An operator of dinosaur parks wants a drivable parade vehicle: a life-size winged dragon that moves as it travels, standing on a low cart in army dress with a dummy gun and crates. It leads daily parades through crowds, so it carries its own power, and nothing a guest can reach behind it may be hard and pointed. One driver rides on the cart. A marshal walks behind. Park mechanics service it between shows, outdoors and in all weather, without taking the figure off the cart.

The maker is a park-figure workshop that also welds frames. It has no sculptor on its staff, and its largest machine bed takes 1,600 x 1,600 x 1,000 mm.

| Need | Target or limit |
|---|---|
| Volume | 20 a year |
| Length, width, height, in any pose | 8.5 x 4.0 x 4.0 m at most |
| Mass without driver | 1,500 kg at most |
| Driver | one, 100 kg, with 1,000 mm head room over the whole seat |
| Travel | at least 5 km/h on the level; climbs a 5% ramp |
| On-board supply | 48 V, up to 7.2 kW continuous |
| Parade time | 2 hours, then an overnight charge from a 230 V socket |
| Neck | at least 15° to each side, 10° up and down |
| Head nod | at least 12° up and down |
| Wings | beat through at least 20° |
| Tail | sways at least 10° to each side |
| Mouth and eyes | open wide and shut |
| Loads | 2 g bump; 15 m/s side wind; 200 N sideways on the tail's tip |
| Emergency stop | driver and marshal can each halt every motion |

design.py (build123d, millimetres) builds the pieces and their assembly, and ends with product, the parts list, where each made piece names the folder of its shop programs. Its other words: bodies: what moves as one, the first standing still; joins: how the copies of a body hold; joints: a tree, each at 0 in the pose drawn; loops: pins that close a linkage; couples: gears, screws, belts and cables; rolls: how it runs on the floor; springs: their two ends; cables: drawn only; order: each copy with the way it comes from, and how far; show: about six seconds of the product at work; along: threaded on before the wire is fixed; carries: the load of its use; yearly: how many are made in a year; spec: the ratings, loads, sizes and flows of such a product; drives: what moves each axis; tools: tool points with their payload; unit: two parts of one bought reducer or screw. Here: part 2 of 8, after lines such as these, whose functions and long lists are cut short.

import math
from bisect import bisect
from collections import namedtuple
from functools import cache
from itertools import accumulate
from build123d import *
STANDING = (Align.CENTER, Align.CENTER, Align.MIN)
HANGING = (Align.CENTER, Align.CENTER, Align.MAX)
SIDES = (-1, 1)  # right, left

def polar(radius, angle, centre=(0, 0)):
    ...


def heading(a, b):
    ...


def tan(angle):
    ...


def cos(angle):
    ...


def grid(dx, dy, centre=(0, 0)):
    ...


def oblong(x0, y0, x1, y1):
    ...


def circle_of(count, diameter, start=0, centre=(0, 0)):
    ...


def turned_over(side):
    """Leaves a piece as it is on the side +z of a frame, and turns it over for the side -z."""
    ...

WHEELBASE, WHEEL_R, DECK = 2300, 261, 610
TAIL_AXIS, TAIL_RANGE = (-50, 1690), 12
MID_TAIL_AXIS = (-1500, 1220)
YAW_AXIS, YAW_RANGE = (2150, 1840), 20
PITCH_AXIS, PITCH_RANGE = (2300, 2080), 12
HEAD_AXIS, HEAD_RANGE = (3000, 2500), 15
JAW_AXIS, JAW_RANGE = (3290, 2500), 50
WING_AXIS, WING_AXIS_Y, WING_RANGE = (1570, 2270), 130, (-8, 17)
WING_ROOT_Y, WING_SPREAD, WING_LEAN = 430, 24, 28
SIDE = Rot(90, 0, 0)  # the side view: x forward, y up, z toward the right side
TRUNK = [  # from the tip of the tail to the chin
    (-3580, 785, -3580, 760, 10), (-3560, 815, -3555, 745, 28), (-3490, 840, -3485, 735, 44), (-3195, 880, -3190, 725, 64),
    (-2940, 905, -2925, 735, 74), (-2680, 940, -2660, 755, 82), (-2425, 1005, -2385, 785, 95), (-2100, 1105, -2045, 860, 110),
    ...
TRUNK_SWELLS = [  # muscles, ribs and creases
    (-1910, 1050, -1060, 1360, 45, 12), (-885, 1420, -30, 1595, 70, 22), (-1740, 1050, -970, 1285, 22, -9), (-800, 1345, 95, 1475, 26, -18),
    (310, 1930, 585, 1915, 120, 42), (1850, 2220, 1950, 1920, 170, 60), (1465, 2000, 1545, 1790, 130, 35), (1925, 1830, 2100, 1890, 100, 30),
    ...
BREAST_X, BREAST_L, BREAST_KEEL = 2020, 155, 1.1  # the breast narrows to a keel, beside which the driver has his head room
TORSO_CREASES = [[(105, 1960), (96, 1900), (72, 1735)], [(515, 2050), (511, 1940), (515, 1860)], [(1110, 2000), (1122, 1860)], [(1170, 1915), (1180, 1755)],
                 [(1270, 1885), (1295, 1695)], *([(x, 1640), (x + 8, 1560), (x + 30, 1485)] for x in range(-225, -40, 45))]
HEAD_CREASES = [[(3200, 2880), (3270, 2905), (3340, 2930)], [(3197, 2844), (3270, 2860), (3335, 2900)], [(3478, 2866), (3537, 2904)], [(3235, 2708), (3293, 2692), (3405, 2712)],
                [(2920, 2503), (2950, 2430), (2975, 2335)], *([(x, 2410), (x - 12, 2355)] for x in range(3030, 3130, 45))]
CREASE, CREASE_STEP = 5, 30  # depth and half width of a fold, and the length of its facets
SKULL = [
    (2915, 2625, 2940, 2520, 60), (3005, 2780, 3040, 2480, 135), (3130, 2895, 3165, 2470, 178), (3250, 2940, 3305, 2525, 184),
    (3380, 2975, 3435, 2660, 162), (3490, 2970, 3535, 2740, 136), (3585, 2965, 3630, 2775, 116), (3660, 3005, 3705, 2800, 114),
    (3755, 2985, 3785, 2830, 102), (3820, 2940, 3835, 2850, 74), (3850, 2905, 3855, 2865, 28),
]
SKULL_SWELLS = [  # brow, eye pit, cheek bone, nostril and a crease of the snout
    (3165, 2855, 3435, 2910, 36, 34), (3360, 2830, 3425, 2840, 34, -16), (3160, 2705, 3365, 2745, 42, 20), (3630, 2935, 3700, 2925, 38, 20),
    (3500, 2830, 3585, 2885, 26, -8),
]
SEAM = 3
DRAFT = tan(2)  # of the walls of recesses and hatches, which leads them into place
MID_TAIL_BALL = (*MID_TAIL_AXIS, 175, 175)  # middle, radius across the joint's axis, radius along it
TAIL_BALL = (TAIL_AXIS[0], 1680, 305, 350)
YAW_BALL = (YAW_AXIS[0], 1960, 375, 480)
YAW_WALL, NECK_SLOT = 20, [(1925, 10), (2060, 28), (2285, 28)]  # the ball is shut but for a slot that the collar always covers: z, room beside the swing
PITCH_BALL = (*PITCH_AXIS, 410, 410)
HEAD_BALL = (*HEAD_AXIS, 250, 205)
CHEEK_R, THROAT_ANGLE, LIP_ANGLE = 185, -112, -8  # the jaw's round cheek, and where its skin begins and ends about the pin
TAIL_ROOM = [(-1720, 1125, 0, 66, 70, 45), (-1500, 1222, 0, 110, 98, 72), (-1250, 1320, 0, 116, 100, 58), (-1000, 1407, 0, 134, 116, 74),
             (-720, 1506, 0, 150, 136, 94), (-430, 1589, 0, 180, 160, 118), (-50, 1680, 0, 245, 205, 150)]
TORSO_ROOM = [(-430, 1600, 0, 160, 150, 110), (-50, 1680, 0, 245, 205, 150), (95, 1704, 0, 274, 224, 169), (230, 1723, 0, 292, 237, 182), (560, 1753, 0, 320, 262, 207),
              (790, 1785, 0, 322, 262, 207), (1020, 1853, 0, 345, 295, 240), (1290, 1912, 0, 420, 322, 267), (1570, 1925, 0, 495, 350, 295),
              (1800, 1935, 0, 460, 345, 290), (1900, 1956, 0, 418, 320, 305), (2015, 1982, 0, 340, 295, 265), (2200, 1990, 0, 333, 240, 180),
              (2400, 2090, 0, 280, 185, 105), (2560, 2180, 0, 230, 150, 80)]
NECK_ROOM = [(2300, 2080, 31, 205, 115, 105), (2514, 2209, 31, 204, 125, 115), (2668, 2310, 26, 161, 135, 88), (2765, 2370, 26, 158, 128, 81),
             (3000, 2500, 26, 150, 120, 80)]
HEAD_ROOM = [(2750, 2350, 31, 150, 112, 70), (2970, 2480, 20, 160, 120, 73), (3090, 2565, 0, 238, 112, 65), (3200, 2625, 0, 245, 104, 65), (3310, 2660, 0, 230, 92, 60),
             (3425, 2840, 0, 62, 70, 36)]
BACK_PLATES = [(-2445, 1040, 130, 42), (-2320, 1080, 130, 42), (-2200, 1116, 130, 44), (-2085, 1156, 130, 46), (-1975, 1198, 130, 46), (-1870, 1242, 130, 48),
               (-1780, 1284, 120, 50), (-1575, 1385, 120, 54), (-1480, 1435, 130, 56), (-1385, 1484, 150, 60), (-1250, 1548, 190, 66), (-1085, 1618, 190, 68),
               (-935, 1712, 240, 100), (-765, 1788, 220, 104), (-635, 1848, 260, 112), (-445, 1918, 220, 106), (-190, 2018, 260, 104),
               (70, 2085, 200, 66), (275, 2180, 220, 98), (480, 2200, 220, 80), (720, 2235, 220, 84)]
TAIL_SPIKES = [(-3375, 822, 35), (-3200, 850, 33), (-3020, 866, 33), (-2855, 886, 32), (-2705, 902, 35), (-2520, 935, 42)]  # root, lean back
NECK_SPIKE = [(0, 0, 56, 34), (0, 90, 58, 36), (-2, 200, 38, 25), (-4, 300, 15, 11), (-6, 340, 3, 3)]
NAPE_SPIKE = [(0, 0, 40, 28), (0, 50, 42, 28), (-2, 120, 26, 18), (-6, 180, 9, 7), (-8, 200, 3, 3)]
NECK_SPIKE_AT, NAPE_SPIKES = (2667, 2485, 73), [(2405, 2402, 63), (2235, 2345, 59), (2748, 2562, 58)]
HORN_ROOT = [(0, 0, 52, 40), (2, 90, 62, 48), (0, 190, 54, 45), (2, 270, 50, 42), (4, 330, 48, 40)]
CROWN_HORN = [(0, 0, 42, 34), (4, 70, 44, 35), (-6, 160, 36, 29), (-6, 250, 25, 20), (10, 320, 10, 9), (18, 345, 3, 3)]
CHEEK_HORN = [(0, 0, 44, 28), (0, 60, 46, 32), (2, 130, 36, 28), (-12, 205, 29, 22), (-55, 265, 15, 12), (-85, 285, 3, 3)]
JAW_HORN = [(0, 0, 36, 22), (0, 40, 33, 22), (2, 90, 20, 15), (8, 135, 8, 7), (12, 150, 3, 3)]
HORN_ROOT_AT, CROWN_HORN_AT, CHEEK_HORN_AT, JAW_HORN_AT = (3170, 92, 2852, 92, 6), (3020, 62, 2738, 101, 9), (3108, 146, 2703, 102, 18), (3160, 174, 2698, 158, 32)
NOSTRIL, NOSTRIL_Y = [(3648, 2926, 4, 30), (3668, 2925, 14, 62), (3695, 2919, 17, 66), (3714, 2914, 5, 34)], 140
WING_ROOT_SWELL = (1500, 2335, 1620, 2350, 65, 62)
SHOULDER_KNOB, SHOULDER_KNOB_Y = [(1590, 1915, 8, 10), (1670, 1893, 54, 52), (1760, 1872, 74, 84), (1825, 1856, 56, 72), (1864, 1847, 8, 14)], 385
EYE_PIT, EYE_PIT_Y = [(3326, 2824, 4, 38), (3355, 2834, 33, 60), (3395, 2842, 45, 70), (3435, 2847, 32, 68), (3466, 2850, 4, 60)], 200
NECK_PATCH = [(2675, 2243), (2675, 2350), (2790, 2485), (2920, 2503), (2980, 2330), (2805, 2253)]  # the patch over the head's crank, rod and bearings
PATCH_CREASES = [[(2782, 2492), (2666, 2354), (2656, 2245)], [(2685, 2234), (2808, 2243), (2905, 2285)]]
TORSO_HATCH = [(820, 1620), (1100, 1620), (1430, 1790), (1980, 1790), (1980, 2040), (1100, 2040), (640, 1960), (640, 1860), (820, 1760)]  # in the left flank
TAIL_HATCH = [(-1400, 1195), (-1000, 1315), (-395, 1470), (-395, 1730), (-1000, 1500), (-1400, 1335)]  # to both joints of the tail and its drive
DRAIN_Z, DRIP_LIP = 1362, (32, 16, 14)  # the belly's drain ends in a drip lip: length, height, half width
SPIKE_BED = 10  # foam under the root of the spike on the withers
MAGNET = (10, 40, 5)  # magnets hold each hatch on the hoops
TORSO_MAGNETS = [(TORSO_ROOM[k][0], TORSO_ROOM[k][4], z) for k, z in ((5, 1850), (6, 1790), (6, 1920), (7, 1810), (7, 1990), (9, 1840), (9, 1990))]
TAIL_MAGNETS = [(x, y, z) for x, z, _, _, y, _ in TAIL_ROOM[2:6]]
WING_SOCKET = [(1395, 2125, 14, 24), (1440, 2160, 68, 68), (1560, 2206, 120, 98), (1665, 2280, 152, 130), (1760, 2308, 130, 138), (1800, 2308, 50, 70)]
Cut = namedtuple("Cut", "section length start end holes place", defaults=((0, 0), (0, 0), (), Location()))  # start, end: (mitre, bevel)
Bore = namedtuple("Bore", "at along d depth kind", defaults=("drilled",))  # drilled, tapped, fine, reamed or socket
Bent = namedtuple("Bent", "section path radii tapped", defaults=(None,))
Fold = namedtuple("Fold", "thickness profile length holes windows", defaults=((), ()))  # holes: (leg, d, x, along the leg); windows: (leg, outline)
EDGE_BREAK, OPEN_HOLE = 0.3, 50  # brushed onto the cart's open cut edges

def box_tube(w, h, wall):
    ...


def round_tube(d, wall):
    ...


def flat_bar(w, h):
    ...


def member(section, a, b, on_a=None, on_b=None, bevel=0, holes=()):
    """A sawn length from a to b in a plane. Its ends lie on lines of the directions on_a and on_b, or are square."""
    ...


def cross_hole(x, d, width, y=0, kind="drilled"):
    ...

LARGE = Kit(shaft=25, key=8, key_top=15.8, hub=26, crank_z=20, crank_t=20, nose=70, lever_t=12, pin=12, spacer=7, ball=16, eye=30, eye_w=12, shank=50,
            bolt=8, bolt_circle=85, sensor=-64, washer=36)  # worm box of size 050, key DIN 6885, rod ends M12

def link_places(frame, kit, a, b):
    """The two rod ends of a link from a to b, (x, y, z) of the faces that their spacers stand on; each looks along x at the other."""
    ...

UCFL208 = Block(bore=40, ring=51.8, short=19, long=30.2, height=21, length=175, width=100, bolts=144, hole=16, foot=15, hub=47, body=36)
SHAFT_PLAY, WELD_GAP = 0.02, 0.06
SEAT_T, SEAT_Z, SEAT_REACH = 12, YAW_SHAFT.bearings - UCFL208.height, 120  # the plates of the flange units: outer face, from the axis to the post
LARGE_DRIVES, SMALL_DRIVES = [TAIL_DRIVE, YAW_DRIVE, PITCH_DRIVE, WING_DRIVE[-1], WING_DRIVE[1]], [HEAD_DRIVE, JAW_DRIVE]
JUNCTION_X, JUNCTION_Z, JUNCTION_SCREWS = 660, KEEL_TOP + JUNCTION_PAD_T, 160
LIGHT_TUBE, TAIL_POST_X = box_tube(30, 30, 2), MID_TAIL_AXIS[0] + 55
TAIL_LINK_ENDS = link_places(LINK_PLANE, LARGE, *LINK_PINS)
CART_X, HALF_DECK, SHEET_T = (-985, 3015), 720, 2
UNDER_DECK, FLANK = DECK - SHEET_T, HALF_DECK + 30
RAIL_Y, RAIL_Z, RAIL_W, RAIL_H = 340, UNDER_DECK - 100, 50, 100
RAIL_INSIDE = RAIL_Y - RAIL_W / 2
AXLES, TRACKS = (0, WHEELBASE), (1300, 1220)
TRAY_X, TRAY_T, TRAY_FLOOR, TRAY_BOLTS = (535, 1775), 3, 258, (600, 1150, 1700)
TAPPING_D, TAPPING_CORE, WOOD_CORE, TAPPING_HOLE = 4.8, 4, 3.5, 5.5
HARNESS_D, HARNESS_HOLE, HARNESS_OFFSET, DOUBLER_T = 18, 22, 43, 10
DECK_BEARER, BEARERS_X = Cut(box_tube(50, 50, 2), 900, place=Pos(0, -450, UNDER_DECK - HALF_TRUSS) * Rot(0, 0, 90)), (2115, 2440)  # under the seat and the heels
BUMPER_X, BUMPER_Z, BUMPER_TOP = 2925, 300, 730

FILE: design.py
BUMPER = Cut(box_tube(40, 40, 2), 2 * (HALF_DECK + SHEET_T), place=Pos(BUMPER_X, -HALF_DECK - SHEET_T, BUMPER_Z + 20) * Rot(0, 0, 90))
TRAY = Fold(TRAY_T, [(s * (RAIL_INSIDE - TRAY_T / 2), z) for s, z in ((-1, RAIL_Z + 25), (-1, TRAY_FLOOR - TRAY_T / 2), (1, TRAY_FLOOR - TRAY_T / 2), (1, RAIL_Z + 25))], TRAY_X[1] - TRAY_X[0])
TRAY_BEARER, TRAY_BEARERS_X = Cut(LIGHT_TUBE, 600, place=Pos(0, -300, TRAY_FLOOR - TRAY_T - 15) * Rot(0, 0, 90)), (1190, 1555)
TRAY_NUT_BAR = member(flat_bar(30, 10), (TRAY_BOLTS[0] - 25, RAIL_Z), (TRAY_BOLTS[-1] + 25, RAIL_Z), holes=[cross_hole(x - TRAY_BOLTS[0] + 25, 10, 10, kind="tapped") for x in TRAY_BOLTS])
HANDLE, HANDLES_X = Bent(dict(type="round", d=10), [(-45, 0), (-45, 22), (45, 22), (45, 0)], [16, 16]), (585, 775)
LASHING_RAIL = Bent(dict(type="round", d=16), [(-20, DECK), (-20, DECK + 48), (470, DECK + 48), (470, DECK)], [35, 35])
GUARD_X, GUARD_TOP, GUARD_T = -900, 720, 3
SPARE_R, SPARE_W, SPARE_AT = 178, 64, (GUARD_X - 36, 865)
SPARE_POST_T = 80 - SPARE_W  # the wheel's screw M12x80 ends flush with the post


def slanted(x, width, lean=45, z0=492, z1=596):
    return [(x + lean, z0), (x + lean + width, z0), (x + 0.8 * lean + width, z0 + 60), (x + width, z1), (x, z1), (x + 0.8 * lean, z0 + 60)]


def ring_windows(x0, z0, x1, z1, z):
    """A tall window with a ring across it at the height z."""
    x, r = (x0 + x1) / 2, 0.55 * (x1 - x0)
    return [[(x0, z0), (x1, z0), (x1, z - 14), *(polar(r, a, (x, z)) for a in (-50, -90, -130)), (x0, z - 14)], circle_of(10, r, centre=(x, z)),
            [(x1, z1), (x0, z1), (x0, z + 14), *(polar(r, a, (x, z)) for a in (130, 90, 50)), (x1, z + 14)]]


# Fretwork of the side panels and wheel trims, as (x, z)
VENT_WINDOWS = [*(oblong(x, z, x + 66, z + 14) for x in (604, 704, 808) for z in (340, 445)), *(oblong(x, 390, x + 15, 535) for x in (680, 780))]
ISOLATOR_AT, PANEL_PLATES, PANEL_SEAM = (1447, 450), [(945, 588), (559, 276)], 3
PANEL_WINDOWS = [*ring_windows(980, 315, 1055, 530, 415), oblong(1250, 505, 1375, 535), *(circle_of(8, 12, centre=(x, 470)) for x in (1270, 1355)),
                 [(1255, 315), (1370, 315), *(polar(57.5, a, (1312.5, 372)) for a in range(0, 181, 20))],
                 oblong(1415, 495, 1480, 535), oblong(1412, 320, 1482, 405), *ring_windows(1685, 320, 1765, 535, 455)]
REAR_TRIM_WINDOWS = [oblong(-495, 495, -465, 595), oblong(-440, 460, -340, 490), oblong(-440, 502, -340, 530), oblong(-440, 545, -380, 580), oblong(-365, 545, -275, 580),
                     oblong(-260, 555, -185, 580), oblong(-310, 460, -185, 520), oblong(-170, 545, -90, 575), oblong(-170, 460, -90, 485), [(-110, 515), (-58, 465), (-58, 570)],
                     oblong(-45, 530, 125, 585), oblong(-45, 495, 140, 515), oblong(-45, 465, 140, 477), oblong(165, 465, 180, 580), oblong(210, 465, 225, 580),
                     [(240, 465), (335, 465), (335, 555), (310, 585), (265, 585), (240, 555)], oblong(365, 475, 405, 550)]
FRONT_TRIM_WINDOWS = [oblong(1885, 545, 1925, 596), oblong(1937, 530, 1975, 580), oblong(1885, 492, 1975, 516), oblong(2000, 492, 2015, 596), slanted(2035, 32, 12),
                      [(2095, 492), (2130, 492), (2190, 575), (2105, 596), (2135, 555)], [(2160, 492), (2215, 492), (2205, 550)], *(slanted(x, 28) for x in range(2205, 2450, 58)),
                      oblong(2526, 492, 2538, 596), *(oblong(2552, z, 2655, z + 22) for z in (492, 528, 564)), [(2692 + x / 3, z) for x, z in circle_of(14, 96, 90, (0, 545))]]
TRIMS = {"rear": (-510, 450, 445, REAR_TRIM_WINDOWS), "front": (1850, 2720, 465, FRONT_TRIM_WINDOWS)}  # from x, to x, lower edge
TRIM_FLANGE, TRIM_SCREW_Y = 55, HALF_DECK - 12


def trim_screws(which):
    x0, x1 = TRIMS[which][:2]
    return {"rear": (x0 + 50, (x0 + x1) / 2, x1 - 50), "front": (x0 + 22, 2160, 2580)}[which]


TRIM_SCREWS = [(x, s * TRIM_SCREW_Y) for which in TRIMS for s in SIDES for x in trim_screws(which)]


def trim(which, side):
    x0, x1, low, windows = TRIMS[which]
    y, z = side * (FLANK - SHEET_T / 2), DECK + SHEET_T / 2
    return Fold(SHEET_T, [(y, low), (y, z), (side * (FLANK - TRIM_FLANGE), z)], x1 - x0, [(1, TAPPING_HOLE, x - x0, abs(y) - TRIM_SCREW_Y) for x in trim_screws(which)],
                [(0, [(x - x0, h - low) for x, h in window]) for window in windows])


# ---------------------------------------------------------------- running gear
RIM_R, RIM_FLANGE_R, RIM_HALF, TYRE_HALF, WHEEL_OFFSET, DISC_T, PILOT_D = 152.4, 167.5, 57, 77.5, 20, 5, 72  # 155/70 R12 on a 4.5J x 12 rim
WHEEL_BOLTS, DRUM_R, DRUM_L = circle_of(5, 114.3, 90), 95, 60  # PCD 5 x 114.3
WHEELS = [Pos(x, s * track / 2, WHEEL_R) * Rot(-90 * s, 0, 0) for x, track in zip(AXLES, TRACKS) for s in SIDES]  # z points outward
PAD_Z, PAD, CLAMP_BOLTS, LEAF_W, LEAF_T, LEAF_STEPS, LEAF_EYE_Z = 300, 100, grid(70, 70), 44, 7, (55, 135, 220, 300, 380), 425
SPRING_SEATS = [Pos(x, s * RAIL_Y) for x in AXLES for s in SIDES]
CENTRE_BOLT_D, CENTRE_BOLT_HEAD = 14, 6  # the head of a spring's centre bolt locates the axle in a hole of its pad
HANGER_T, HANGER_TOP = 4, RAIL_Z - RAIL_H / 2
HANGER_PROFILE = [(-28, LEAF_EYE_Z - 20), (-28, HANGER_TOP - HANGER_T / 2), (28, HANGER_TOP - HANGER_T / 2), (28, LEAF_EYE_Z - 20)]
SLIPPER_SLEEVE = Cut(round_tube(20, 3), 2 * HANGER_PROFILE[2][0] - HANGER_T)
HANGER = Fold(HANGER_T, HANGER_PROFILE, 60, [(0, 12.5, 30, 20), (2, 12.5, 30, HANGER_PROFILE[2][1] - LEAF_EYE_Z)])
KINGPIN_Y, STEER_RANGE, ARM_Z, TRACK_ARM, DRAG_ARM = 490, 30, 206, (-130, 28), (180, 10)  # arms: forward, inward
KINGPINS = {s: Pos(WHEELBASE, s * KINGPIN_Y) for s in SIDES}
STEER_ARM_T = 14
RACK_AT, RACK_HALF, RACK_REACH, PINION_R, COLUMN_RAKE = (2590, -200, ARM_Z - 12), 175, 300, 10, 10
DRIVER_Y, COLUMN_Y = -270, -230
COLUMN = Pos(RACK_AT[0] - 2 * PINION_R - 0.5, COLUMN_Y, RACK_AT[2]) * Rot(0, -COLUMN_RAKE, 0)
COLUMN_TO, COLUMN_D, PINCH_SCREWS = 950, 22, (70, 330, 930)
# Pinion and column ends have the steering spline 5/8 inch x 36; a slit boss is drawn onto each by a screw that lies in the spline's groove
SPLINE_D, SPLINE_ROOT, SPLINE_TEETH, SPLINE_L, SPLINE_PLAY, BOSS_W, PINCH_Y, PINCH_HOLE, STUB_SHOULDER = 15.9, 14.5, 36, 40, 0.06, 32, 10, 8.2, 26
STEERING_COLUMN = Cut(round_tube(COLUMN_D, 3), PINCH_SCREWS[2] - PINCH_SCREWS[1] - 2 * STUB_SHOULDER, place=Pos(0, 0, PINCH_SCREWS[1] + STUB_SHOULDER) * Rot(0, -90, 0))
DRAG_LINK = [(RACK_AT[0], RACK_AT[1] + RACK_REACH, ARM_Z), (WHEELBASE + DRAG_ARM[0], KINGPIN_Y - DRAG_ARM[1], ARM_Z)]
DRAG_LINK_ENDS = link_places(Location(), LARGE, *DRAG_LINK)
DRAG_LINK_L = math.dist(*DRAG_LINK)
RACK_TRAVEL = [y - math.sqrt(DRAG_LINK_L**2 - (RACK_AT[0] - x) ** 2) - DRAG_LINK[0][1]
               for x, y, _ in ((KINGPINS[1] * Rot(0, 0, s * STEER_RANGE) * Pos(DRAG_ARM[0], -DRAG_ARM[1])).position for s in SIDES)]
LARGE_ENDS = [end for ends in (*(drive.ends for drive in LARGE_DRIVES), TAIL_LINK_ENDS, DRAG_LINK_ENDS) for end in ends]
SMALL_ENDS = [end for drive in SMALL_DRIVES for end in drive.ends]
# Pins that go through their tapped lever into a lock nut, and that lever's thickness
NUTTED_ENDS = [*((drive.ends[1], LARGE.lever_t) for drive in LARGE_DRIVES), *((end, SEAT_T) for end in TAIL_LINK_ENDS), *((end, STEER_ARM_T) for end in DRAG_LINK_ENDS)]
BEAM, RACK_PLATE_T = 60, 10
RACK_PLATE_Z = WHEEL_R - BEAM / 2 - RACK_PLATE_T
BEAM_BOLTS, RACK_BOLTS = [(WHEELBASE, y) for y in (-285, -205, 30, 110)], [(RACK_AT[0] - 32, RACK_AT[1] + s * 90) for s in SIDES]

# ---------------------------------------------------------------- cockpit and props
COWL_X, COWL_Z, DASH_T = 2830, (525, 940), 3
DASH_TOP, COWL_Y = COWL_Z[1] + DASH_T, HALF_DECK + SHEET_T / 2
COWL = Fold(SHEET_T, [(-COWL_Y, COWL_X), (-COWL_Y, CART_X[1] + SHEET_T / 2), (COWL_Y, CART_X[1] + SHEET_T / 2), (COWL_Y, COWL_X)], COWL_Z[1] - COWL_Z[0])
GUN_X, GUN_Y, GUN_Z, GUN_D, BARREL_D = 2735, 340, 1145, 140, 100  # on the left of the dash, clear of the driver's hands and knees
POST_PAD_T = 3
DASH_POST = member(box_tube(30, 30, 2), (0, DECK + POST_PAD_T), (0, COWL_Z[1] - POST_PAD_T))
DASH_POSTS = [(2740, y) for y in (20 - HALF_DECK, HALF_DECK - 20, GUN_Y)]
COLUMN_BUSH_D, BUSH_FACES, COLLAR_D, COLLAR_W = 44, {-1: 14, 1: 8}, 36, 14  # collars DIN 705
DECK_BUSH, DASH_BUSH = ((COLUMN * Pos(0, 0, (z - RACK_AT[2]) / cos(COLUMN_RAKE))).position for z in (DECK, COWL_Z[1]))
COLLARS = [Pos(DECK_BUSH) * Rot(0, -COLUMN_RAKE, 0) * turned_over(s) * Pos(0, 0, BUSH_FACES[s] + 0.3) for s in SIDES]
COLUMN_ARM = member(box_tube(30, 60, 2), (DASH_BUSH.X - 36, COWL_Z[1] - 15), (CART_X[1] - 25, COWL_Z[1] - 15), holes=[Bore((36, 15, 0), (0, -1, 0), COLUMN_BUSH_D, 30)])  # between the knees
CONSOLE_X, CONSOLE_Y, CONSOLE_TOP, CONSOLE_HALF = (2300, 2575), 30, 845, 39  # it holds the switches under the driver's left hand
CONSOLE_POST = member(LIGHT_TUBE, (BEARERS_X[1], DECK), (BEARERS_X[1], CONSOLE_TOP - SHEET_T))
GUN = Pos(0, GUN_Y, GUN_Z) * Rot(0, 90, 0)  # z runs forward along the barrel
BREECH_X, GUN_BAND_X, JACKET_X, GUN_WHEELS, GUN_BODY_X, MUZZLE_X = 2380, 2415, (2525, 2680), (2775, 2825, 2878, 2927), 2975, 3210
GUN_BODY = member(round_tube(GUN_D, 2), (BREECH_X, GUN_Z), (GUN_BODY_X, GUN_Z))
GUN_JACKET = member(round_tube(GUN_D + 10, 5), *((x, GUN_Z) for x in JACKET_X))
BARREL = member(round_tube(BARREL_D, 2), (GUN_BODY_X + 4, GUN_Z), (MUZZLE_X, GUN_Z))
GUN_ROD = member(dict(type="round", d=12), (-20, 0), (120, 0))  # of rubber, as it stands ahead of the cowl
MAGAZINE = member(box_tube(40, 60, 2), *((x, GUN_Z - GUN_D / 2 - 25) for x in JACKET_X))
PEDESTAL = member(box_tube(40, 80, 2), (GUN_X - 95, DASH_TOP + 20), (GUN_X + 95, DASH_TOP + 20))
GUN_POST = member(round_tube(50, 2), (GUN_X, DASH_TOP + 40), (GUN_X, GUN_Z - GUN_D / 2))
GUN_STAY = member(box_tube(25, 25, 2), *((GUN_BODY_X - 15, z) for z in (DASH_TOP, GUN_Z - GUN_D / 2)))
GUN_SIGHT = [(2838, 0), (2866, 0), (2870, 33), (2968, 33), (2968, 41), (2862, 49), (2838, 25)]  # x, and the height over the gun's body
KNOB_PROFILE = [(0, 0), (12, 0), (12, 38), (19, 54), (19, 68), (12, 78), (12, 86), (18, 100), (18, 112), (10, 120), (0, 120)]
PEG_PROFILE = [(0, 0), (12, 0), (12, 70), (7, 85), (0, 85)]
GUARD_STUD_PROFILE, GUARD_STUDS = [(0, 0), (13, 0), (13, 8), (8, 14), (0, 14)], [(-959, 543), (-970, 712)]
SEAT_SCREWS, SEAT_HALF = grid(260, 300, (2030, 0)), 220
BOX_X, BOX_Y, BOX_HALF, BOX_H, BOX_T, LID_RISE, LATCHES_X = (2115, 2715), -620, 120, 265, 1.5, 50, (2230, 2600)
BOX_L, BOX_AT = BOX_X[1] - BOX_X[0], Pos(BOX_X[0], BOX_Y, DECK + SHEET_T)
BOX_FLOOR = DECK + SHEET_T + BOX_T
LID_GAP, LID_SKIRT = 1, 12
LID_HALF = BOX_HALF + LID_GAP + BOX_T
LID_OUTLINE = [(s * y, z) for s in SIDES for y, z in [(LID_HALF, BOX_H - LID_SKIRT), (LID_HALF, BOX_H + 14), (LID_HALF + 14 - LID_RISE, BOX_H + LID_RISE)][::-s]]
LID_OVER, GASKET_T, GASKET_Z = BOX_T + LID_GAP, 5, BOX_H - 1.5  # the walls press 30% into the gasket
BOX_SCREWS, LATCH_SCREW_Z = [(x, y) for x in trim_screws("front")[1:] for y in (-TRIM_SCREW_Y, BOX_Y + 90)], BOX_H - 68
CRATE_X, CRATE_Y, CRATE_W, CRATE_L, CRATE_H, PLY, CLEAT_T, CLEAT_W = -632, 375, 285, 514, 248, 9, 18, 55
CRATES = [Pos(CRATE_X, s * CRATE_Y, DECK) for s in SIDES]
CRATE_SCREWS = [(0, s * 200) for s in SIDES]

# ---------------------------------------------------------------- electrics
BATTERY, BATTERY_Y, BATTERIES_X = (180, 260, 270), 131, [1100 + 182 * k for k in range(4)]  # size GC2
BATTERIES = [Pos(x, s * BATTERY_Y, TRAY_FLOOR) * Rot(0, 0, 90 + 90 * s) for s in SIDES for x in BATTERIES_X[::-s]]  # in the order of the series
STRAP_Y, STRAP_D, STRAP_END = 277, 8, 18  # a strap across each pair
STRAP_HOLE = 12  # takes up the scatter in a bent strap's span
STRAP_WASHER_D, STRAP_WASHER_BORE, STRAP_WASHER_T = 24, 8.4, 2  # ISO 7093; it covers the hole wherever the strap stands in it
PACK_X, PACK_HALF, PACK_STOP = sum(BATTERIES_X) / len(BATTERIES_X), (2 * BATTERY[0] + 4, BATTERY_Y + BATTERY[1] / 2 + 1), flat_bar(25, 5)
SIDE_STOP, END_STOP = (member(PACK_STOP, (20 - half, TRAY_FLOOR + 12.5), (half - 20, TRAY_FLOOR + 12.5)) for half in PACK_HALF)
STRAP = Bent(dict(type="round", d=STRAP_D), [(s * STRAP_Y, TRAY_FLOOR + z) for s in SIDES for z in (-STRAP_END, BATTERY[2] + STRAP_D / 2)[::-s]], [14, 14], 8)
Unit = namedtuple("Unit", "size at terminals fins", defaults=(0,))
CONTROLLER, CHARGER = (Unit((230, 150, 75), (670, y, TRAY_FLOOR), terminals, 6) for y, terminals in ((200, 6), (-200, 4)))
CONVERTER = Unit((260, 190, 75), (670, 0, TRAY_FLOOR), 4, 7)
FUSE, BRANCH_FUSES = Unit((44, 90, 40), (840, -220, TRAY_FLOOR), 2), Unit((60, 90, 40), (840, -100, TRAY_FLOOR), 4)  # under the deck hatch
ISOLATOR = Pos(ISOLATOR_AT[0], -HALF_DECK, ISOLATOR_AT[1]) * SIDE  # behind the right side panel, with its red knob outside
ISOLATOR_D, ISOLATOR_L, ISOLATOR_STUDS = 68, 50, [(s * 18, 0) for s in SIDES]
BREAKER = Unit((90, 70, 110), (2900, 470, DECK), 2)
CONTACTORS = [Unit((60, 84, 75), (900, y, TRAY_FLOOR), 4) for y in (100, 230)]
DRIVER, PLAYER = Unit((200, 130, 55), (2425, BOX_Y, BOX_FLOOR), 5, 6), Unit((110, 90, 35), (2650, BOX_Y, BOX_FLOOR), 2)
SPEAKER = Unit((195, 190, 310), (2002, -595, DECK), 1)
JUNCTION = Unit((JUNCTION_SCREWS - 30, 110, 60), (JUNCTION_X, 0, JUNCTION_Z), 0)
RADIO_STOP = Unit((120, 70, 50), (-640, 50, DECK), 3)  # between the crates, whose wood lets the marshal's signal through
PEDALS = [Unit((120, 70, 45), (2880, y, DECK), 1) for y in (-420, -295)]  # both for the right foot
TRAY_UNITS, BOX_UNITS, DECK_UNITS = [CONTROLLER, CONVERTER, CHARGER, FUSE, BRANCH_FUSES, *CONTACTORS], [DRIVER, PLAYER], [SPEAKER, BREAKER, *PEDALS]
BOARD, BOARD_T, STANDOFF = (140, 100), 1.6, 10
BOARD_HOLES, BOARD_AT, BOARD_Z = grid(BOARD[0] - 10, BOARD[1] - 10), (2245, BOX_Y), BOX_FLOOR - BOX_T + STANDOFF
BOARD_PLUGS = {"J1": (-54, -37), "J2": (-55, 37), "J3": (48, 37), "J4": (50, -37)}
Gland = namedtuple("Gland", "thread cable flats")
SMALL_GLAND, LARGE_GLAND, GLAND_SHANK, SPEAKER_LEAD_Z = Gland(16, 10, 20), Gland(32, HARNESS_D, 36), 9, 830
# The show box's floor is shut: plus, sensors, minus and the motors' harness enter by sealed glands in its front wall, over the deck.
BOX_GLANDS = [*((SMALL_GLAND, BOX_Y + 39 * k, 735) for k in (-1, 0, 1)), (LARGE_GLAND, BOX_Y + 75, 790)]
GROMMET_HOLE, GROMMETS = 32, {"console": (2500, 100), "pedals": (2930, -190), "mains": (2850, 200), "supply": (2810, BOX_Y), "harness": (2840, BOX_GLANDS[-1][1]), "radio": (-602, -50)}
SPEAKER_GLAND = Pos(BOX_X[0], BOX_Y, SPEAKER_LEAD_Z) * Rot(0, 90, 0)  # its head is inside the show box, as the loudspeaker stands close
BUTTON_HOLE = 22.3  # IEC 60947-5-1
CONSOLE_SWITCHES = [(x, CONSOLE_Y, CONSOLE_TOP) for x in (2330, 2390, 2490, 2545)]
STOPS, KEY_SWITCH_AT = [CONSOLE_SWITCHES[0], (-840, 630, DECK)], CONSOLE_SWITCHES[2]  # the marshal's is at the deck's edge, outside the tail's sweep
SELECTORS = CONSOLE_SWITCHES[1::2]  # forward or reverse; show on or off
INLET_AT, PEDAL_PLATE_T = (2900, 560, DASH_TOP), 8
EARTH_STUD, STUD_FLANGE, TOOTHED_WASHER_T = Pos(2900, 620, COWL_Z[1]) * Rot(180, 0, 0), 2, 0.8


def unit_screws(unit, placed=True):
    """A unit's two tapped holes, on its longer middle line."""
    (length, width, _), (x, y, _) = unit.size, unit.at if placed else (0, 0, 0)
    return [(x + s * (length / 2 - 14) * (length >= width), y + s * (width / 2 - 14) * (length < width)) for s in SIDES]


def terminal_at(unit, k):
    """Terminals stand in a row across the top, near the front."""
    return (max(unit.size[0] / 2 - 22, 0), unit.size[1] * ((k + 0.5) / unit.terminals - 0.5), unit.size[2])


# ================================================================ pieces from stock
def section_of(section):
    with BuildSketch() as sketch:
        if "d" in section:
            Circle(section["d"] / 2)
            if "wall" in section:
                Circle(section["d"] / 2 - section["wall"], mode=Mode.SUBTRACT)
        elif "wall" in section:
            RectangleRounded(section["w"], section["h"], section["r"])
            RectangleRounded(section["w"] - 2 * section["wall"], section["h"] - 2 * section["wall"], section["r"] - section["wall"], mode=Mode.SUBTRACT)
        else:
            Rectangle(section["w"], section["h"])
    return sketch.sketch


def bore_of(hole):
    """A socket keeps the cone that the drill's point leaves."""
    if hole.kind == "socket":
        return Plane(hole.at, z_dir=hole.along).location * revolved([(0, 0), (hole.d / 2, 0), (hole.d / 2, hole.depth), (0, hole.depth + 0.3 * hole.d)]).solid()
    return Solid.make_cylinder(hole.d / 2, hole.depth, Plane(hole.at, z_dir=hole.along))


def sawn(cut):
    """A length of tube or bar along x, with its mitres and holes."""
    over = 150
    with BuildPart() as part:
        with BuildSketch(Plane.YZ.offset(-over)):
            add(section_of(cut.section))
        extrude(amount=cut.length + 2 * over)
        for x, (mitre, bevel), keep in ((0, cut.start, Keep.TOP), (cut.length, cut.end, Keep.BOTTOM)):
            split(bisect_by=Plane((x, 0, 0), z_dir=(1, -tan(mitre), -tan(bevel))), keep=keep)
        for hole in cut.holes:
            add(bore_of(hole), mode=Mode.SUBTRACT)
    return part.part


def bends_of(path, radii):
    """For each corner of a path: the angle that it turns to the left, its radius, and how far the bend reaches along each leg."""
    turns = [(heading(b, c) - heading(a, b) + 180) % 360 - 180 for a, b, c in zip(path, path[1:], path[2:])]
    return [(turn, radius, radius * tan(abs(turn) / 2)) for turn, radius in zip(turns, radii)]


def rounded_path(path, radii):
    with BuildLine() as line:
        last = path[0]
        for a, b, c, (turn, radius, reach) in zip(path, path[1:], path[2:], bends_of(path, radii)):
            start = polar(reach, heading(b, a), b)
            Line(last, start)
            last = polar(reach, heading(b, c), b)
            TangentArc(start, last, tangent=polar(1, heading(a, b)))
        Line(last, path[-1])
    return line.wire()


def bent(rod):
    """Rod or tube, bent in the plane z = 0."""
    path = rounded_path(rod.path, rod.radii)
    with BuildPart() as part:
        with BuildSketch(Plane(rod.path[0], x_dir=(0, 0, 1), z_dir=polar(1, heading(*rod.path[:2])))):
            add(section_of(rod.section))
        sweep(path=path)
    return part.part


def beside(path, distance):
    """The path that runs at a distance to the left of another."""
    ways = [heading(a, b) for a, b in zip(path, path[1:])]
    turns = [0, *((b - a + 180) % 360 - 180 for a, b in zip(ways, ways[1:])), 0]
    return [polar(distance / cos(turn / 2), way + turn / 2 + 90, point) for point, way, turn in zip(path, [ways[0], *ways], turns)]


def folded(sheet):
    """Sheet that is folded to a profile (y, z) of its middle, with an inner radius of one thickness; it runs along x from 0."""
    t = sheet.thickness
    turns = [turn for turn, _, _ in bends_of(sheet.profile, [t] * len(sheet.profile))]
    faces = [beside(sheet.profile, s * t / 2) for s in SIDES]
    rims = [rounded_path(face, [1.5 * t - s * math.copysign(t / 2, turn) for turn in turns]) for face, s in zip(faces, SIDES)]
    with BuildPart() as part:
        with BuildSketch(Plane.YZ):
            with BuildLine():
                add(rims)
                for end in (0, -1):
                    Line(faces[0][end], faces[1][end])
            make_face()
        extrude(amount=sheet.length, dir=(1, 0, 0))
        for leg in {feature[0] for feature in (*sheet.holes, *sheet.windows)}:
            with BuildSketch(Plane((0, *sheet.profile[leg]), x_dir=(1, 0, 0), z_dir=(0, *polar(1, heading(*sheet.profile[leg:leg + 2]) + 90)))):
                for _, d, x, along in (hole for hole in sheet.holes if hole[0] == leg):
                    with Locations((x, along)):
                        Circle(d / 2)
                for _, outline in (window for window in sheet.windows if window[0] == leg):
                    Polygon(*outline, align=None)
            extrude(amount=t, both=True, mode=Mode.SUBTRACT)
    return part.part


def plate(thickness, outline, *holes, corner=0, windows=()):
    """A flat piece on z = 0. The outline is a list of corners, or a diameter; each of holes is a diameter and its places."""
    with BuildPart() as part:
        with BuildSketch() as sketch:
            if isinstance(outline, list):
                Polygon(*outline, align=None)
            else:
                Circle(outline / 2)
            if corner:
                fillet(sketch.vertices(), corner)
            for window in windows:
                Polygon(*window, align=None, mode=Mode.SUBTRACT)
            for d, places in holes:
                with Locations(*places):
                    Circle(d / 2, mode=Mode.SUBTRACT)
        extrude(amount=thickness, dir=(0, 0, 1))
    return part.part


def dressed(sheet, thickness=SHEET_T):
    """A large sheet with its outline and windows broken on both faces; small holes are covered by what goes through them."""
    with BuildPart() as part:
        add(sheet)
        cuts = [face for face in part.faces() if any(abs(edge.length - thickness) < 0.001 for edge in face.edges())]
        rims = [edge for face in cuts for edge in face.edges() if abs(edge.length - thickness) > 0.001]
        chamfer([edge for edge in rims if not edge.is_closed or 2 * edge.radius > OPEN_HOLE], EDGE_BREAK)
    return part.part


def dressed_tube(cut):
    """A square-cut tube with its ends broken inside and out."""
    with BuildPart() as part:
        add(sawn(cut))
        chamfer(part.faces().filter_by(Axis.X).edges(), EDGE_BREAK)
    return part.part


def arm_outline(root, reach, tip):
    """A lever's outline: two radii joined by their tangents."""
    angle = math.degrees(math.acos((root - tip) / reach))
    with BuildSketch() as sketch:
        with BuildLine():
            CenterArc((0, 0), root, angle, 360 - 2 * angle)
            CenterArc((reach, 0), tip, -angle, 2 * angle)
            for s in SIDES:
                Line(polar(root, s * angle), polar(tip, s * angle, (reach, 0)))
        make_face()
    return sketch.sketch


def revolved(profile, *holes):
    """A round piece about z, from its half section (r, z)."""
    with BuildPart() as part:
        with BuildSketch(Plane.XZ):
            Polygon(*profile, align=None)
        revolve(axis=Axis.Z)
        for hole in holes:
            add(bore_of(hole), mode=Mode.SUBTRACT)
    return part.part


# ================================================================ standard parts
PITCHES = {3: 0.5, 6: 1, 8: 1.25, 10: 1.5, 12: 1.75, 16: 2}
CAP_HEADS = {3: (5.5, 2.5), 6: (10, 5), 8: (13, 6), 10: (16, 8), 12: (18, 10), 16: (24, 14)}  # ISO 4762: head, key
NUT_FLATS = {8: 13, 10: 16, 12: 18}


def cap_screw(d, length):
    head, key = CAP_HEADS[d]
    with BuildPart() as part:
        Cylinder(d / 2, length, align=HANGING)
        Cylinder(head / 2, d, align=STANDING)
        with BuildSketch(Plane.XY.offset(d)):
            RegularPolygon(key / 2, 6, major_radius=False)
        extrude(amount=-0.55 * d, mode=Mode.SUBTRACT)
    return part.part


def round_head_screw(d, length, head, height, key):
    with BuildPart() as part:
        Cylinder(d / 2, length, align=HANGING)
        Cylinder(head / 2, height, align=STANDING)
        chamfer(part.edges().sort_by(Axis.Z)[-1], 0.6 * height)
        with BuildSketch(Plane.XY.offset(height)):
            RegularPolygon(key / 2, 6, major_radius=False)
        extrude(amount=-0.6 * height, mode=Mode.SUBTRACT)
    return part.part


def countersunk_screw(d, length, head, key):
    """ISO 10642; its top lies on z = 0."""
    with BuildPart() as part:
        add(revolved([(0, 0), (head / 2, 0), (d / 2, (d - head) / 2), (d / 2, -length), (0, -length)]))
        with BuildSketch():
            RegularPolygon(key / 2, 6, major_radius=False)
        extrude(amount=-0.4 * d, mode=Mode.SUBTRACT)
    return part.part


def flange_bolt(d, length):
    """DIN 6921."""
    with BuildPart() as part:
        Cylinder(d / 2, length, align=HANGING)
        Cylinder(d + 1, 2, align=STANDING)
        with BuildSketch():
            RegularPolygon(NUT_FLATS[d] / 2 - 1, 6, major_radius=False)
        extrude(amount=d - 0.5)
    return part.part


def nut(d, height, collar=0):
    with BuildPart() as part:
        with BuildSketch():
            RegularPolygon(NUT_FLATS[d] / 2, 6, major_radius=False)
        extrude(amount=height)
        if collar:
            Cylinder(0.46 * NUT_FLATS[d], height + collar, align=STANDING)
        Hole(d / 2)
    return part.part


def stud(d, length, key=0):
    with BuildPart() as part:
        Cylinder(d / 2, length, align=HANGING)
        if key:
            with BuildSketch():
                RegularPolygon(key / 2, 6, major_radius=False)
            extrude(amount=-1.3 * key, mode=Mode.SUBTRACT)
    return part.part


def threads(holes, male=False, pitch=None):
    return [{"male": male, "d": h.d, "pitch": pitch or PITCHES[h.d], "from": list(h.at), "to": list(Vector(h.at) + Vector(h.along) * h.depth)} for h in holes]


def shank(d, length, pitch=None):
    return threads([Bore((0, 0, 0), (0, 0, -1), d, length)], True, pitch)


def blind(d, depth, places, z=0, way=-1, kind="tapped"):
    return [Bore((*place, z), (0, 0, way), d, depth, kind) for place in places]


def rod_end(kit):
    """A female rod end; the ball's middle is the origin, its bore lies along z, and the shank points along x."""
    with BuildPart() as part:
        Cylinder(kit.eye / 2, kit.eye_w)
        with BuildSketch(Plane.YZ.offset(kit.shank)):
            Circle(0.73 * kit.pin)
        extrude(amount=0.45 * kit.eye - kit.shank)
        with BuildSketch(Plane.YZ.offset(kit.shank)):
            RegularPolygon((NUT_FLATS[kit.pin] + 1) / 2, 6, major_radius=False)
        extrude(amount=-0.55 * kit.pin)
        add(bore_of(rod_end_thread(kit)), mode=Mode.SUBTRACT)
        Sphere(0.37 * kit.eye + 0.05, mode=Mode.SUBTRACT)
    return part.part


def rod_end_thread(kit):
    return Bore((kit.shank, 0, 0), (-1, 0, 0), kit.pin, 1.5 * kit.pin + 4)


def rod_end_ball(kit):
    with BuildPart() as part:
        Sphere(0.37 * kit.eye)
        Box(kit.eye, kit.eye, kit.ball, mode=Mode.INTERSECT)
        Hole(kit.pin / 2)
    return part.part


def at_ball(end, kit, along=0):
    """The middle of a rod end on its spacer; or a place along its shank, with z pointing that way."""
    return end * Pos(along, 0, kit.spacer + kit.ball / 2) * (Rot(0, 90, 90) if along else Location())


def rod_place(ends, kit, length):
    """A threaded rod, midway between two rod ends."""
    return at_ball(ends[0], kit, ((ends[1].position - ends[0].position).length + length) / 2)


def pillow_block(block):
    """The housing with its outer ring. The shaft lies along z, and the foot toward -y."""
    with BuildPart() as part:
        with BuildSketch(Plane.XZ.offset(block.height)):
            RectangleRounded(block.length, block.width, 0.3 * block.width)
            with Locations(*[(s * block.bolts / 2, 0) for s in SIDES]):
                SlotOverall(block.hole + 4, block.hole, mode=Mode.SUBTRACT)
        extrude(amount=-block.foot)
        with BuildSketch():
            Circle(block.hub)
            Polygon((-1.08 * block.hub, 5 - block.height), (1.08 * block.hub, 5 - block.height), (block.hub, 0), (-block.hub, 0), align=None)
        extrude(amount=block.body / 2, both=True)
        Cylinder(3, block.hub + 7, align=STANDING, rotation=(-90, 20, 0))  # grease nipple
        Hole(block.ring / 2 + 0.05)
    return part.part


def grub_hole(block):
    """One of the ring's two grub screws is drawn."""
    return Bore((0, block.ring / 2, block.long - 4.5), (0, -1, 0), 6, (block.ring - block.bore) / 2 + 1, "tapped")

def grub_place(block):
    return Pos(0, (block.bore - SHAFT_PLAY) / 2 + 6, grub_hole(block).at[2]) * Rot(-90, 0, 0)


def inner_ring(block):
    return revolved(oblong(block.bore / 2, -block.short, block.ring / 2, block.long), grub_hole(block))


def bearing_places(frame, shaft):
    return [frame * turned_over(s) * Pos(0, 0, shaft.bearings) for s in SIDES]


def bearing_bolts(frame, shaft):
    block = shaft.block
    if block is UCFL208:
        return [place * Pos(0, s * block.bolts / 2, block.foot - block.height) for place in bearing_places(frame, shaft) for s in SIDES]
    return [place * Pos(s * block.bolts / 2, block.foot - block.height) * Rot(-90, 0, 0) for place in bearing_places(frame, shaft) for s in SIDES]


# ================================================================ sculpted bodies
def eased(rows, step):
    """Rows at even steps, on curves that pass through the given ones and never overshoot them."""
    gaps = [math.hypot(max(math.dist(a[:2], b[:2]), math.dist(a[2:4], b[2:4])), b[4] - a[4]) for a, b in zip(rows, rows[1:])]
    rates = [[(v - u) / h for u, v in zip(a, b)] for a, b, h in zip(rows, rows[1:], gaps)]
    slopes = [rates[0], *([2 * p * q / (p + q) if p * q > 0 else 0 for p, q in zip(a, b)] for a, b in zip(rates, rates[1:])), rates[-1]]
    run, count, out = [0, *accumulate(gaps)], max(round(sum(gaps) / step), 6), []
    for i in range(count + 1):
        k = min(bisect(run, run[-1] * i / count), len(gaps)) - 1
        t, h = (run[-1] * i / count - run[k]) / gaps[k], gaps[k]
        out.append([(1 + 2 * t) * (1 - t) ** 2 * a + t * (1 - t) ** 2 * h * p + t * t * (3 - 2 * t) * b + t * t * (t - 1) * h * q
                    for a, b, p, q in zip(rows[k], rows[k + 1], slopes[k], slopes[k + 1])])
    return out


def relief(x, y, swells):
    """How far muscles and creases lift the skin at (x, y)."""
    lift = 0
    for x0, y0, x1, y1, radius, height in swells:
        t = min(max(((x - x0) * (x1 - x0) + (y - y0) * (y1 - y0)) / ((x1 - x0) ** 2 + (y1 - y0) ** 2), 0), 1)
        lift += height * math.exp(-((math.hypot(x - x0 - t * (x1 - x0), y - y0 - t * (y1 - y0)) / radius) ** 2) / 2)
    return lift


def arch(row, swells, fullness, knots):
    """Half a cross section, standing on the seam plane z = 0. Fullness at its two edges: 2 is an ellipse, 4 nearly square."""
    x0, y0, x1, y1, width = row
    points = []
    for k in range(knots + 1):
        along, up = math.cos(math.pi * k / knots), math.sin(math.pi * k / knots) * (k < knots)
        power = fullness[along < 0]
        reach = (abs(along) ** power + up**power) ** (-1 / power)
        x, y = (x0 + x1 + (x0 - x1) * along * reach) / 2, (y0 + y1 + (y0 - y1) * along * reach) / 2
        points.append(Vector(x, y, width * up * reach + relief(x, y, swells) * (1 - (1 - up * reach) ** 2)))
    return points


def lofted(sections, flat_back=True):
    """A loft through cross sections. Like a sculptor's scan, its free-form skin is laid in small facets."""
    facets = [sections[0], sections[-1]]
    if flat_back:
        facets.append([s[0] for s in sections] + [s[-1] for s in sections[::-1]])
    for a, b in zip(sections, sections[1:]):
        for k in range(flat_back, len(a)):
            p, q, r, s = (a[k - 1], a[k], b[k], b[k - 1]) if (a[k - 1] - b[k]).length < (a[k] - b[k - 1]).length else (a[k], b[k], b[k - 1], a[k - 1])
            flat = abs((q - p).cross(r - p).normalized().dot(s - p)) < 1e-9
            facets += [(p, q, r, s)] if flat else [(p, q, r), (p, r, s)]
    return Solid(Shell([Face(Wire.make_polygon(facet)) for facet in facets]))


def half_body(rows, swells=(), fullness=(2, 2), step=50, knots=9):
    """The half of a sculpted body that stands on z = 0."""
    return lofted([arch(row, swells, fullness, knots) for row in eased(rows, step)])


def across(strand, start=None):
    """The rows of a body from those of a strand; start is its direction at the root."""
    rows = []
    for k, (x, y, depth, width) in enumerate(strand):
        ways = [(Vector(b[:2]) - Vector(a[:2])).normalized() for a, b in zip(strand[max(k - 1, 0):], strand[max(k, 1):k + 2])]
        way = Vector(start) if start and k == 0 else (ways[0] + ways[-1]).normalized()
        rows.append((x - way.Y * depth, y + way.X * depth, x + way.Y * depth, y - way.X * depth, width))
    return rows


def horn(strand, wall=0, facets=20):
    """A horn, toe or claw of oval section, which stands on its root at z = 0 and curves along x. With a wall it is hollow from the root."""
    ring = [polar(1, 360 * (k + 0.5) / facets) for k in range(facets)]
    rows = eased(across(strand, (0, 1)), 25)

    def oval(x0, z0, x1, z1, width, inset=0):
        depth = 1 - 2 * inset / math.hypot(x1 - x0, z1 - z0)
        return [Vector((x0 + x1 + (x1 - x0) * depth * u) / 2, (width - inset) * v, (z0 + z1 + (z1 - z0) * depth * u) / 2) for u, v in ring]

    with BuildPart() as part:
        add(lofted([oval(*row) for row in rows], False), clean=False)
        if wall:
            hollow = [oval(*row, wall) for row in rows if row[4] > 6 * wall]
            if len(hollow) < len(rows):  # under a tip the hollow tapers, and so has only a small roof to bridge
                last = oval(*rows[len(hollow) + 2])
                middle = sum(last, Vector()) / facets
                hollow.append([middle + (point - middle) / 5 for point in last])
            add(lofted(hollow, False), clean=False, mode=Mode.SUBTRACT)
    return part.part


def ball(x, y, radius, axial, about, gap=0):
    """The ball of a seam, turned about the joint's axis: Axis.Y stands upright in the side view, Axis.Z lies across."""
    rings, (facets, start) = [], (38, 0) if about == Axis.Y else (36, 5)
    for latitude in range(-85, 90, 10):
        across_axis, along = polar(1, latitude)
        ring = circle_of(facets, 2 * (radius + gap) * across_axis, start)
        along *= axial + gap
        rings.append([Vector(x + u, y + along, v) if about == Axis.Y else Vector(x + u, y + v, along) for u, v in ring])
    return lofted(rings, False)


def room(rows):
    """The hollow of a skin: straight from hoop to hoop."""
    sections = []
    for x, y, lean, height, width, corner in rows:
        centres = [(u * (width - corner), v * (height - corner)) for u, v in ((1, 1), (-1, 1), (-1, -1), (1, -1))]
        outline = [polar(corner, 90 * k + turn, centre) for k, centre in enumerate(centres) for turn in range(0, 91, 15)]
        sections.append([Vector(*polar(v, lean + 90, (x, y)), u) for u, v in outline])
    return lofted(sections, False)


def slab(at, angle, length):
    """All that lies between the plane through at and the next, length further in the direction of angle."""
    return Pos(*at) * Rot(0, 0, angle) * Solid.make_box(length, 3000, 1600, Plane((0, -1500, -800)))


def carved(body, plus=(), within=(), less=()):
    """The outer form of a skin: a body with what grows from it, kept within its seams, less its sockets."""
    if plus:
        body = body.fuse(*plus)
    if within:
        body = largest(body & (within[0].fuse(*within[1:]) if within[1:] else within[0]))
    return largest(body.cut(*less) if less else body)


def largest(shape):
    return shape.solids().sort_by(SortBy.VOLUME)[-1]


def hollowed(form, hollows, holes=()):
    """A piece of the skin: its outer form less its hollows."""
    with BuildPart() as part:
        add(largest(form.cut(*hollows, *map(bore_of, holes))), clean=False)
    return part.part


def ahead_of(skin, splice):
    """The front block of a long skin."""
    with BuildPart() as part:
        add(largest(skin & slab((splice, skin.center().Y), 0, 2000)), clean=False)
    return part.part


def behind(skin, splice, index=0):
    """A block that is butted onto the front one; they count from the rearmost."""
    with BuildPart() as part:
        add((skin & slab((splice, skin.center().Y), 180, 2000)).solids().sort_by(Axis.X)[index], clean=False)
    return part.part


def mirrored(piece):
    return piece.mirror(Plane.XY)


def both_halves(half):
    with BuildPart() as part:
        add(half)
        mirror(about=Plane.XY)
    return part.part


def sprout(x, y, z, lean, splay=0, side=-1):
    """Where a horn or spike stands: its root, how far it leans back, and how far out."""
    return Pos(x, side * y, z) * Rot(0, -lean, 0) * Rot(-side * splay, 0, 0)


def sockets(frame, piece, *places):
    return [frame.inverse() * place * piece for place in places]


# ================================================================ skins
def trunk(x0, x1, step, knots):
    """The stretch of the trunk whose rows lie between x0 and x1."""
    rows = [row for row in eased(TRUNK, step) if x0 <= (row[0] + row[2]) / 2 <= x1]
    keels = [BREAST_KEEL * math.exp(-(((row[2] - BREAST_X) / BREAST_L) ** 2)) for row in rows]
    return lofted([arch(row, [*TRUNK_SWELLS, WING_ROOT_SWELL], (2.1, 2.3 - keel), knots) for row, keel in zip(rows, keels)])


def creases(body, lines):
    """V-shaped strands that follow a body's skin, to cut its folds."""
    strands = []
    for line in lines:
        path = Wire.make_polygon(line, close=False)
        count = math.ceil(path.length / CREASE_STEP)
        points = [tuple(path @ (k / count))[:2] for k in range(count + 1)]
        floors = [max(hit.Z for hit, _ in body.find_intersection_points(Axis(point, (0, 0, 1)))) - CREASE for point in points]
        rims = [beside(points, s * 4 * CREASE) for s in SIDES]
        strands.append(lofted([[Vector(*point, z), Vector(*a, z + 4 * CREASE), Vector(*b, z + 4 * CREASE)] for point, z, a, b in zip(points, floors, *rims)], False))
    return strands


def back_plates(x0, x1):
    plates = []
    for x, z, length, height in BACK_PLATES:
        if x0 < x < x1:
            foot, thick = z - height - 20, 18 + height / 4
            plates.append(half_body([(x + 25, foot, x + 1.25 * length, foot + 0.3 * length, thick), (x + 14, z - height / 2, x + 0.8 * length, z - height / 4, 0.7 * thick),
                                     (x, z - 6, x + 0.15 * length, z, 5)], knots=4))
    return plates


TAIL_SPIKE_PLACES = [sprout(x, 0, z, lean) for x, z, lean in TAIL_SPIKES]
NAPE_SPIKE_PLACES = [sprout(x, 0, z, lean) for x, z, lean in NAPE_SPIKES]
NECK_SPIKE_PLACE = sprout(NECK_SPIKE_AT[0], 0, *NECK_SPIKE_AT[1:])


@cache
def tail_end_form():
    form = carved(trunk(-3600, -1350, 60, 10), back_plates(-3000, -1700), [slab(MID_TAIL_AXIS, 204, 2500)])
    return form, [ball(*MID_TAIL_BALL, Axis.Y, SEAM), *tail_end_channel(), *sockets(SIDE, make_tail_spike(), *TAIL_SPIKE_PLACES)]


@cache
def tail_form():
    stretch = slab(MID_TAIL_AXIS, 24, 3000) & slab(TAIL_AXIS, 180, 3000)
    form = carved(trunk(-1800, 100, 70, 20), back_plates(-1700, -300), [stretch, ball(*MID_TAIL_BALL, Axis.Y)])
    return form, [ball(*TAIL_BALL, Axis.Y, SEAM), room(TAIL_ROOM)]


@cache
def torso_body():
    return trunk(-420, 2650, 50, 28)


def wing_dish(wall):
    """The recess in which the wing's root swings, grown by a wall."""
    strand = [(x, y, depth + wall, width + wall) for x, y, depth, width in WING_SOCKET]
    return Pos(0, 0, WING_ROOT_Y) * mirrored(half_body(across(strand), fullness=(3.5, 3.5), step=35, knots=12))


def drip_lip():
    """It stands a little proud of the belly at the seam, and runs out to the side."""
    length, height, half = DRIP_LIP
    return lofted([[Vector(*corner, z) for corner in oblong(WING_AXIS[0] - length / 2 + z / 4, DRAIN_Z + z / 3, WING_AXIS[0] + length / 2 - z / 4, DRAIN_Z + height)]
                   for z in (0, half)], False)


def spike_bed():
    """A rib under the torso's roof, which keeps the socket of the spike on the withers shut from the room."""
    (x, z, lean), half, reach = NAPE_SPIKES[1], NAPE_SPIKE[0][2] + SPIKE_BED, 200
    return Pos(x, z, reach) * Rot(0, 0, lean) * pocket(oblong(-half, -SPIKE_BED, half, 2 * half), -reach - 1)


@cache
def torso_outside():
    seams = [slab(TAIL_AXIS, 0, YAW_AXIS[0] - TAIL_AXIS[0]), ball(*TAIL_BALL, Axis.Y), ball(*YAW_BALL, Axis.Y)]
    knob = Pos(0, 0, SHOULDER_KNOB_Y) * half_body(across(SHOULDER_KNOB), step=15, knots=14)
    return carved(torso_body(), [knob, drip_lip(), *back_plates(-300, 1000)], seams, [wing_dish(0), *sockets(SIDE, make_nape_spike(), NAPE_SPIKE_PLACES[1]), *creases(torso_body(), TORSO_CREASES)])


def torso_form(side):
    ball_wall = slab(YAW_AXIS, 0, 1000) - ball(*YAW_BALL, Axis.Y, -YAW_WALL)
    return torso_outside(), [largest(room(TORSO_ROOM) - wing_dish(18) - ball_wall - spike_bed()), neck_slot(), *torso_ports(side)]


def hatch_forms(form, hollows, outline, reach, rows, magnets):
    """The left half of a skin with its opening, and the hatch in it, with pockets for its magnets."""
    opening, around = Pos(0, 0, 520) * pocket(outline, -reach), pocket(beside([outline[-1], *outline, outline[0]], -25)[1:-1], 520)
    pockets = [pocket(grid(MAGNET[0], MAGNET[1], (x, z)), y + MAGNET[2]) for x, y, z in magnets]
    return (carved(form, less=[opening - room(rows)]), hollows), (carved(form, within=[around]), [slab(MID_TAIL_AXIS, 0, 4000) - opening, room(rows), *pockets])


@cache
def torso_hatch_forms():
    return hatch_forms(*torso_form(1), TORSO_HATCH, 400, TORSO_ROOM, TORSO_MAGNETS)


@cache
def torso_skin(side):
    return hollowed(*torso_form(side)) if side < 0 else mirrored(hollowed(*torso_hatch_forms()[0]))


@cache
def tail_hatch_forms():
    return hatch_forms(*tail_form(), TAIL_HATCH, 460, TAIL_ROOM, TAIL_MAGNETS)


@cache
def collar_form():
    form = carved(trunk(1950, 2900, 45, 20), within=[ball(*PITCH_BALL, Axis.Z) & slab(YAW_AXIS, 0, 1000)], less=sockets(SIDE, make_nape_spike(), NAPE_SPIKE_PLACES[0]))
    return form, [ball(*YAW_BALL, Axis.Y, SEAM), room(NECK_ROOM), *collar_slot()]


@cache
def neck_form():
    stretch = slab(PITCH_AXIS, heading(PITCH_AXIS, HEAD_AXIS), math.dist(PITCH_AXIS, HEAD_AXIS))
    spikes = sockets(SIDE, horn(NECK_SPIKE), NECK_SPIKE_PLACE) + sockets(SIDE, make_nape_spike(), NAPE_SPIKE_PLACES[2])
    form = carved(trunk(2250, 3150, 45, 20), within=[stretch])
    return form, [ball(*PITCH_BALL, Axis.Z, SEAM), ball(*HEAD_BALL, Axis.Z, SEAM), room(NECK_ROOM), *spikes]


def neck_flap_forms():
    """The right half of the neck with its window, and the flap that closes it."""
    form, hollows = neck_form()
    window = Pos(0, 0, 230) * pocket(NECK_PATCH, -200)
    return (carved(form, less=[window, *creases(form, PATCH_CREASES)]), hollows), (form, [slab(PITCH_AXIS, 0, 1000) - window, *hollows])


@cache
def head_body():
    return carved(trunk(2600, 3900, 35, 16), [half_body(SKULL, SKULL_SWELLS, (2.2, 3.2), 24, 22)])


def jaw_zone(gap, swing):
    """What the jaw takes of the head: its round cheek, and the wedge from the throat to the lip, with its swing."""
    with BuildPart() as part:
        for z in (-10, 300):
            with BuildSketch(Plane.XY.offset(z)):
                grow = gap - DRAFT * z
                start, end = THROAT_ANGLE, LIP_ANGLE + swing
                rim = [polar(grow, start - 90, polar(r, start, JAW_AXIS)) for r in (CHEEK_R + grow, 1000)]
                lip = [polar(grow, end + 90, polar(r, end, JAW_AXIS)) for r in (CHEEK_R + grow, CHEEK_R + 40)]
                with BuildLine():
                    Polyline(*rim, polar(1200, -55, JAW_AXIS), polar(1000, LIP_ANGLE + swing / 2, JAW_AXIS), *lip[::-1])
                    ThreePointArc(lip[0], polar(CHEEK_R + grow, 150, JAW_AXIS), rim[0])
                make_face()
        loft(ruled=True)
    return part.part


def horn_places(side):
    return [sprout(*at, side) for at in (HORN_ROOT_AT, CROWN_HORN_AT, CHEEK_HORN_AT, JAW_HORN_AT)]


@cache
def head_form():
    horns = [SIDE.inverse() * place * horn(strand) for place, strand in zip(horn_places(-1), (HORN_ROOT, CROWN_HORN, CHEEK_HORN, JAW_HORN))]
    nostril = Pos(0, 0, NOSTRIL_Y) * mirrored(half_body(across(NOSTRIL), step=12, knots=6))
    eye_pit = Pos(0, 0, EYE_PIT_Y) * mirrored(half_body(across(EYE_PIT), fullness=(4, 4), step=14, knots=10))
    form = carved(head_body(), within=[slab(HEAD_AXIS, 31, 1500), ball(*HEAD_BALL, Axis.Z)], less=[*horns, nostril, eye_pit, *creases(head_body(), HEAD_CREASES)])
    return form, [jaw_zone(SEAM, JAW_RANGE), room(HEAD_ROOM), make_palate(), *head_ports()]


@cache
def jaw_form():
    return carved(head_body(), within=[jaw_zone(0, 0)]), [make_tongue(), *jaw_room()]
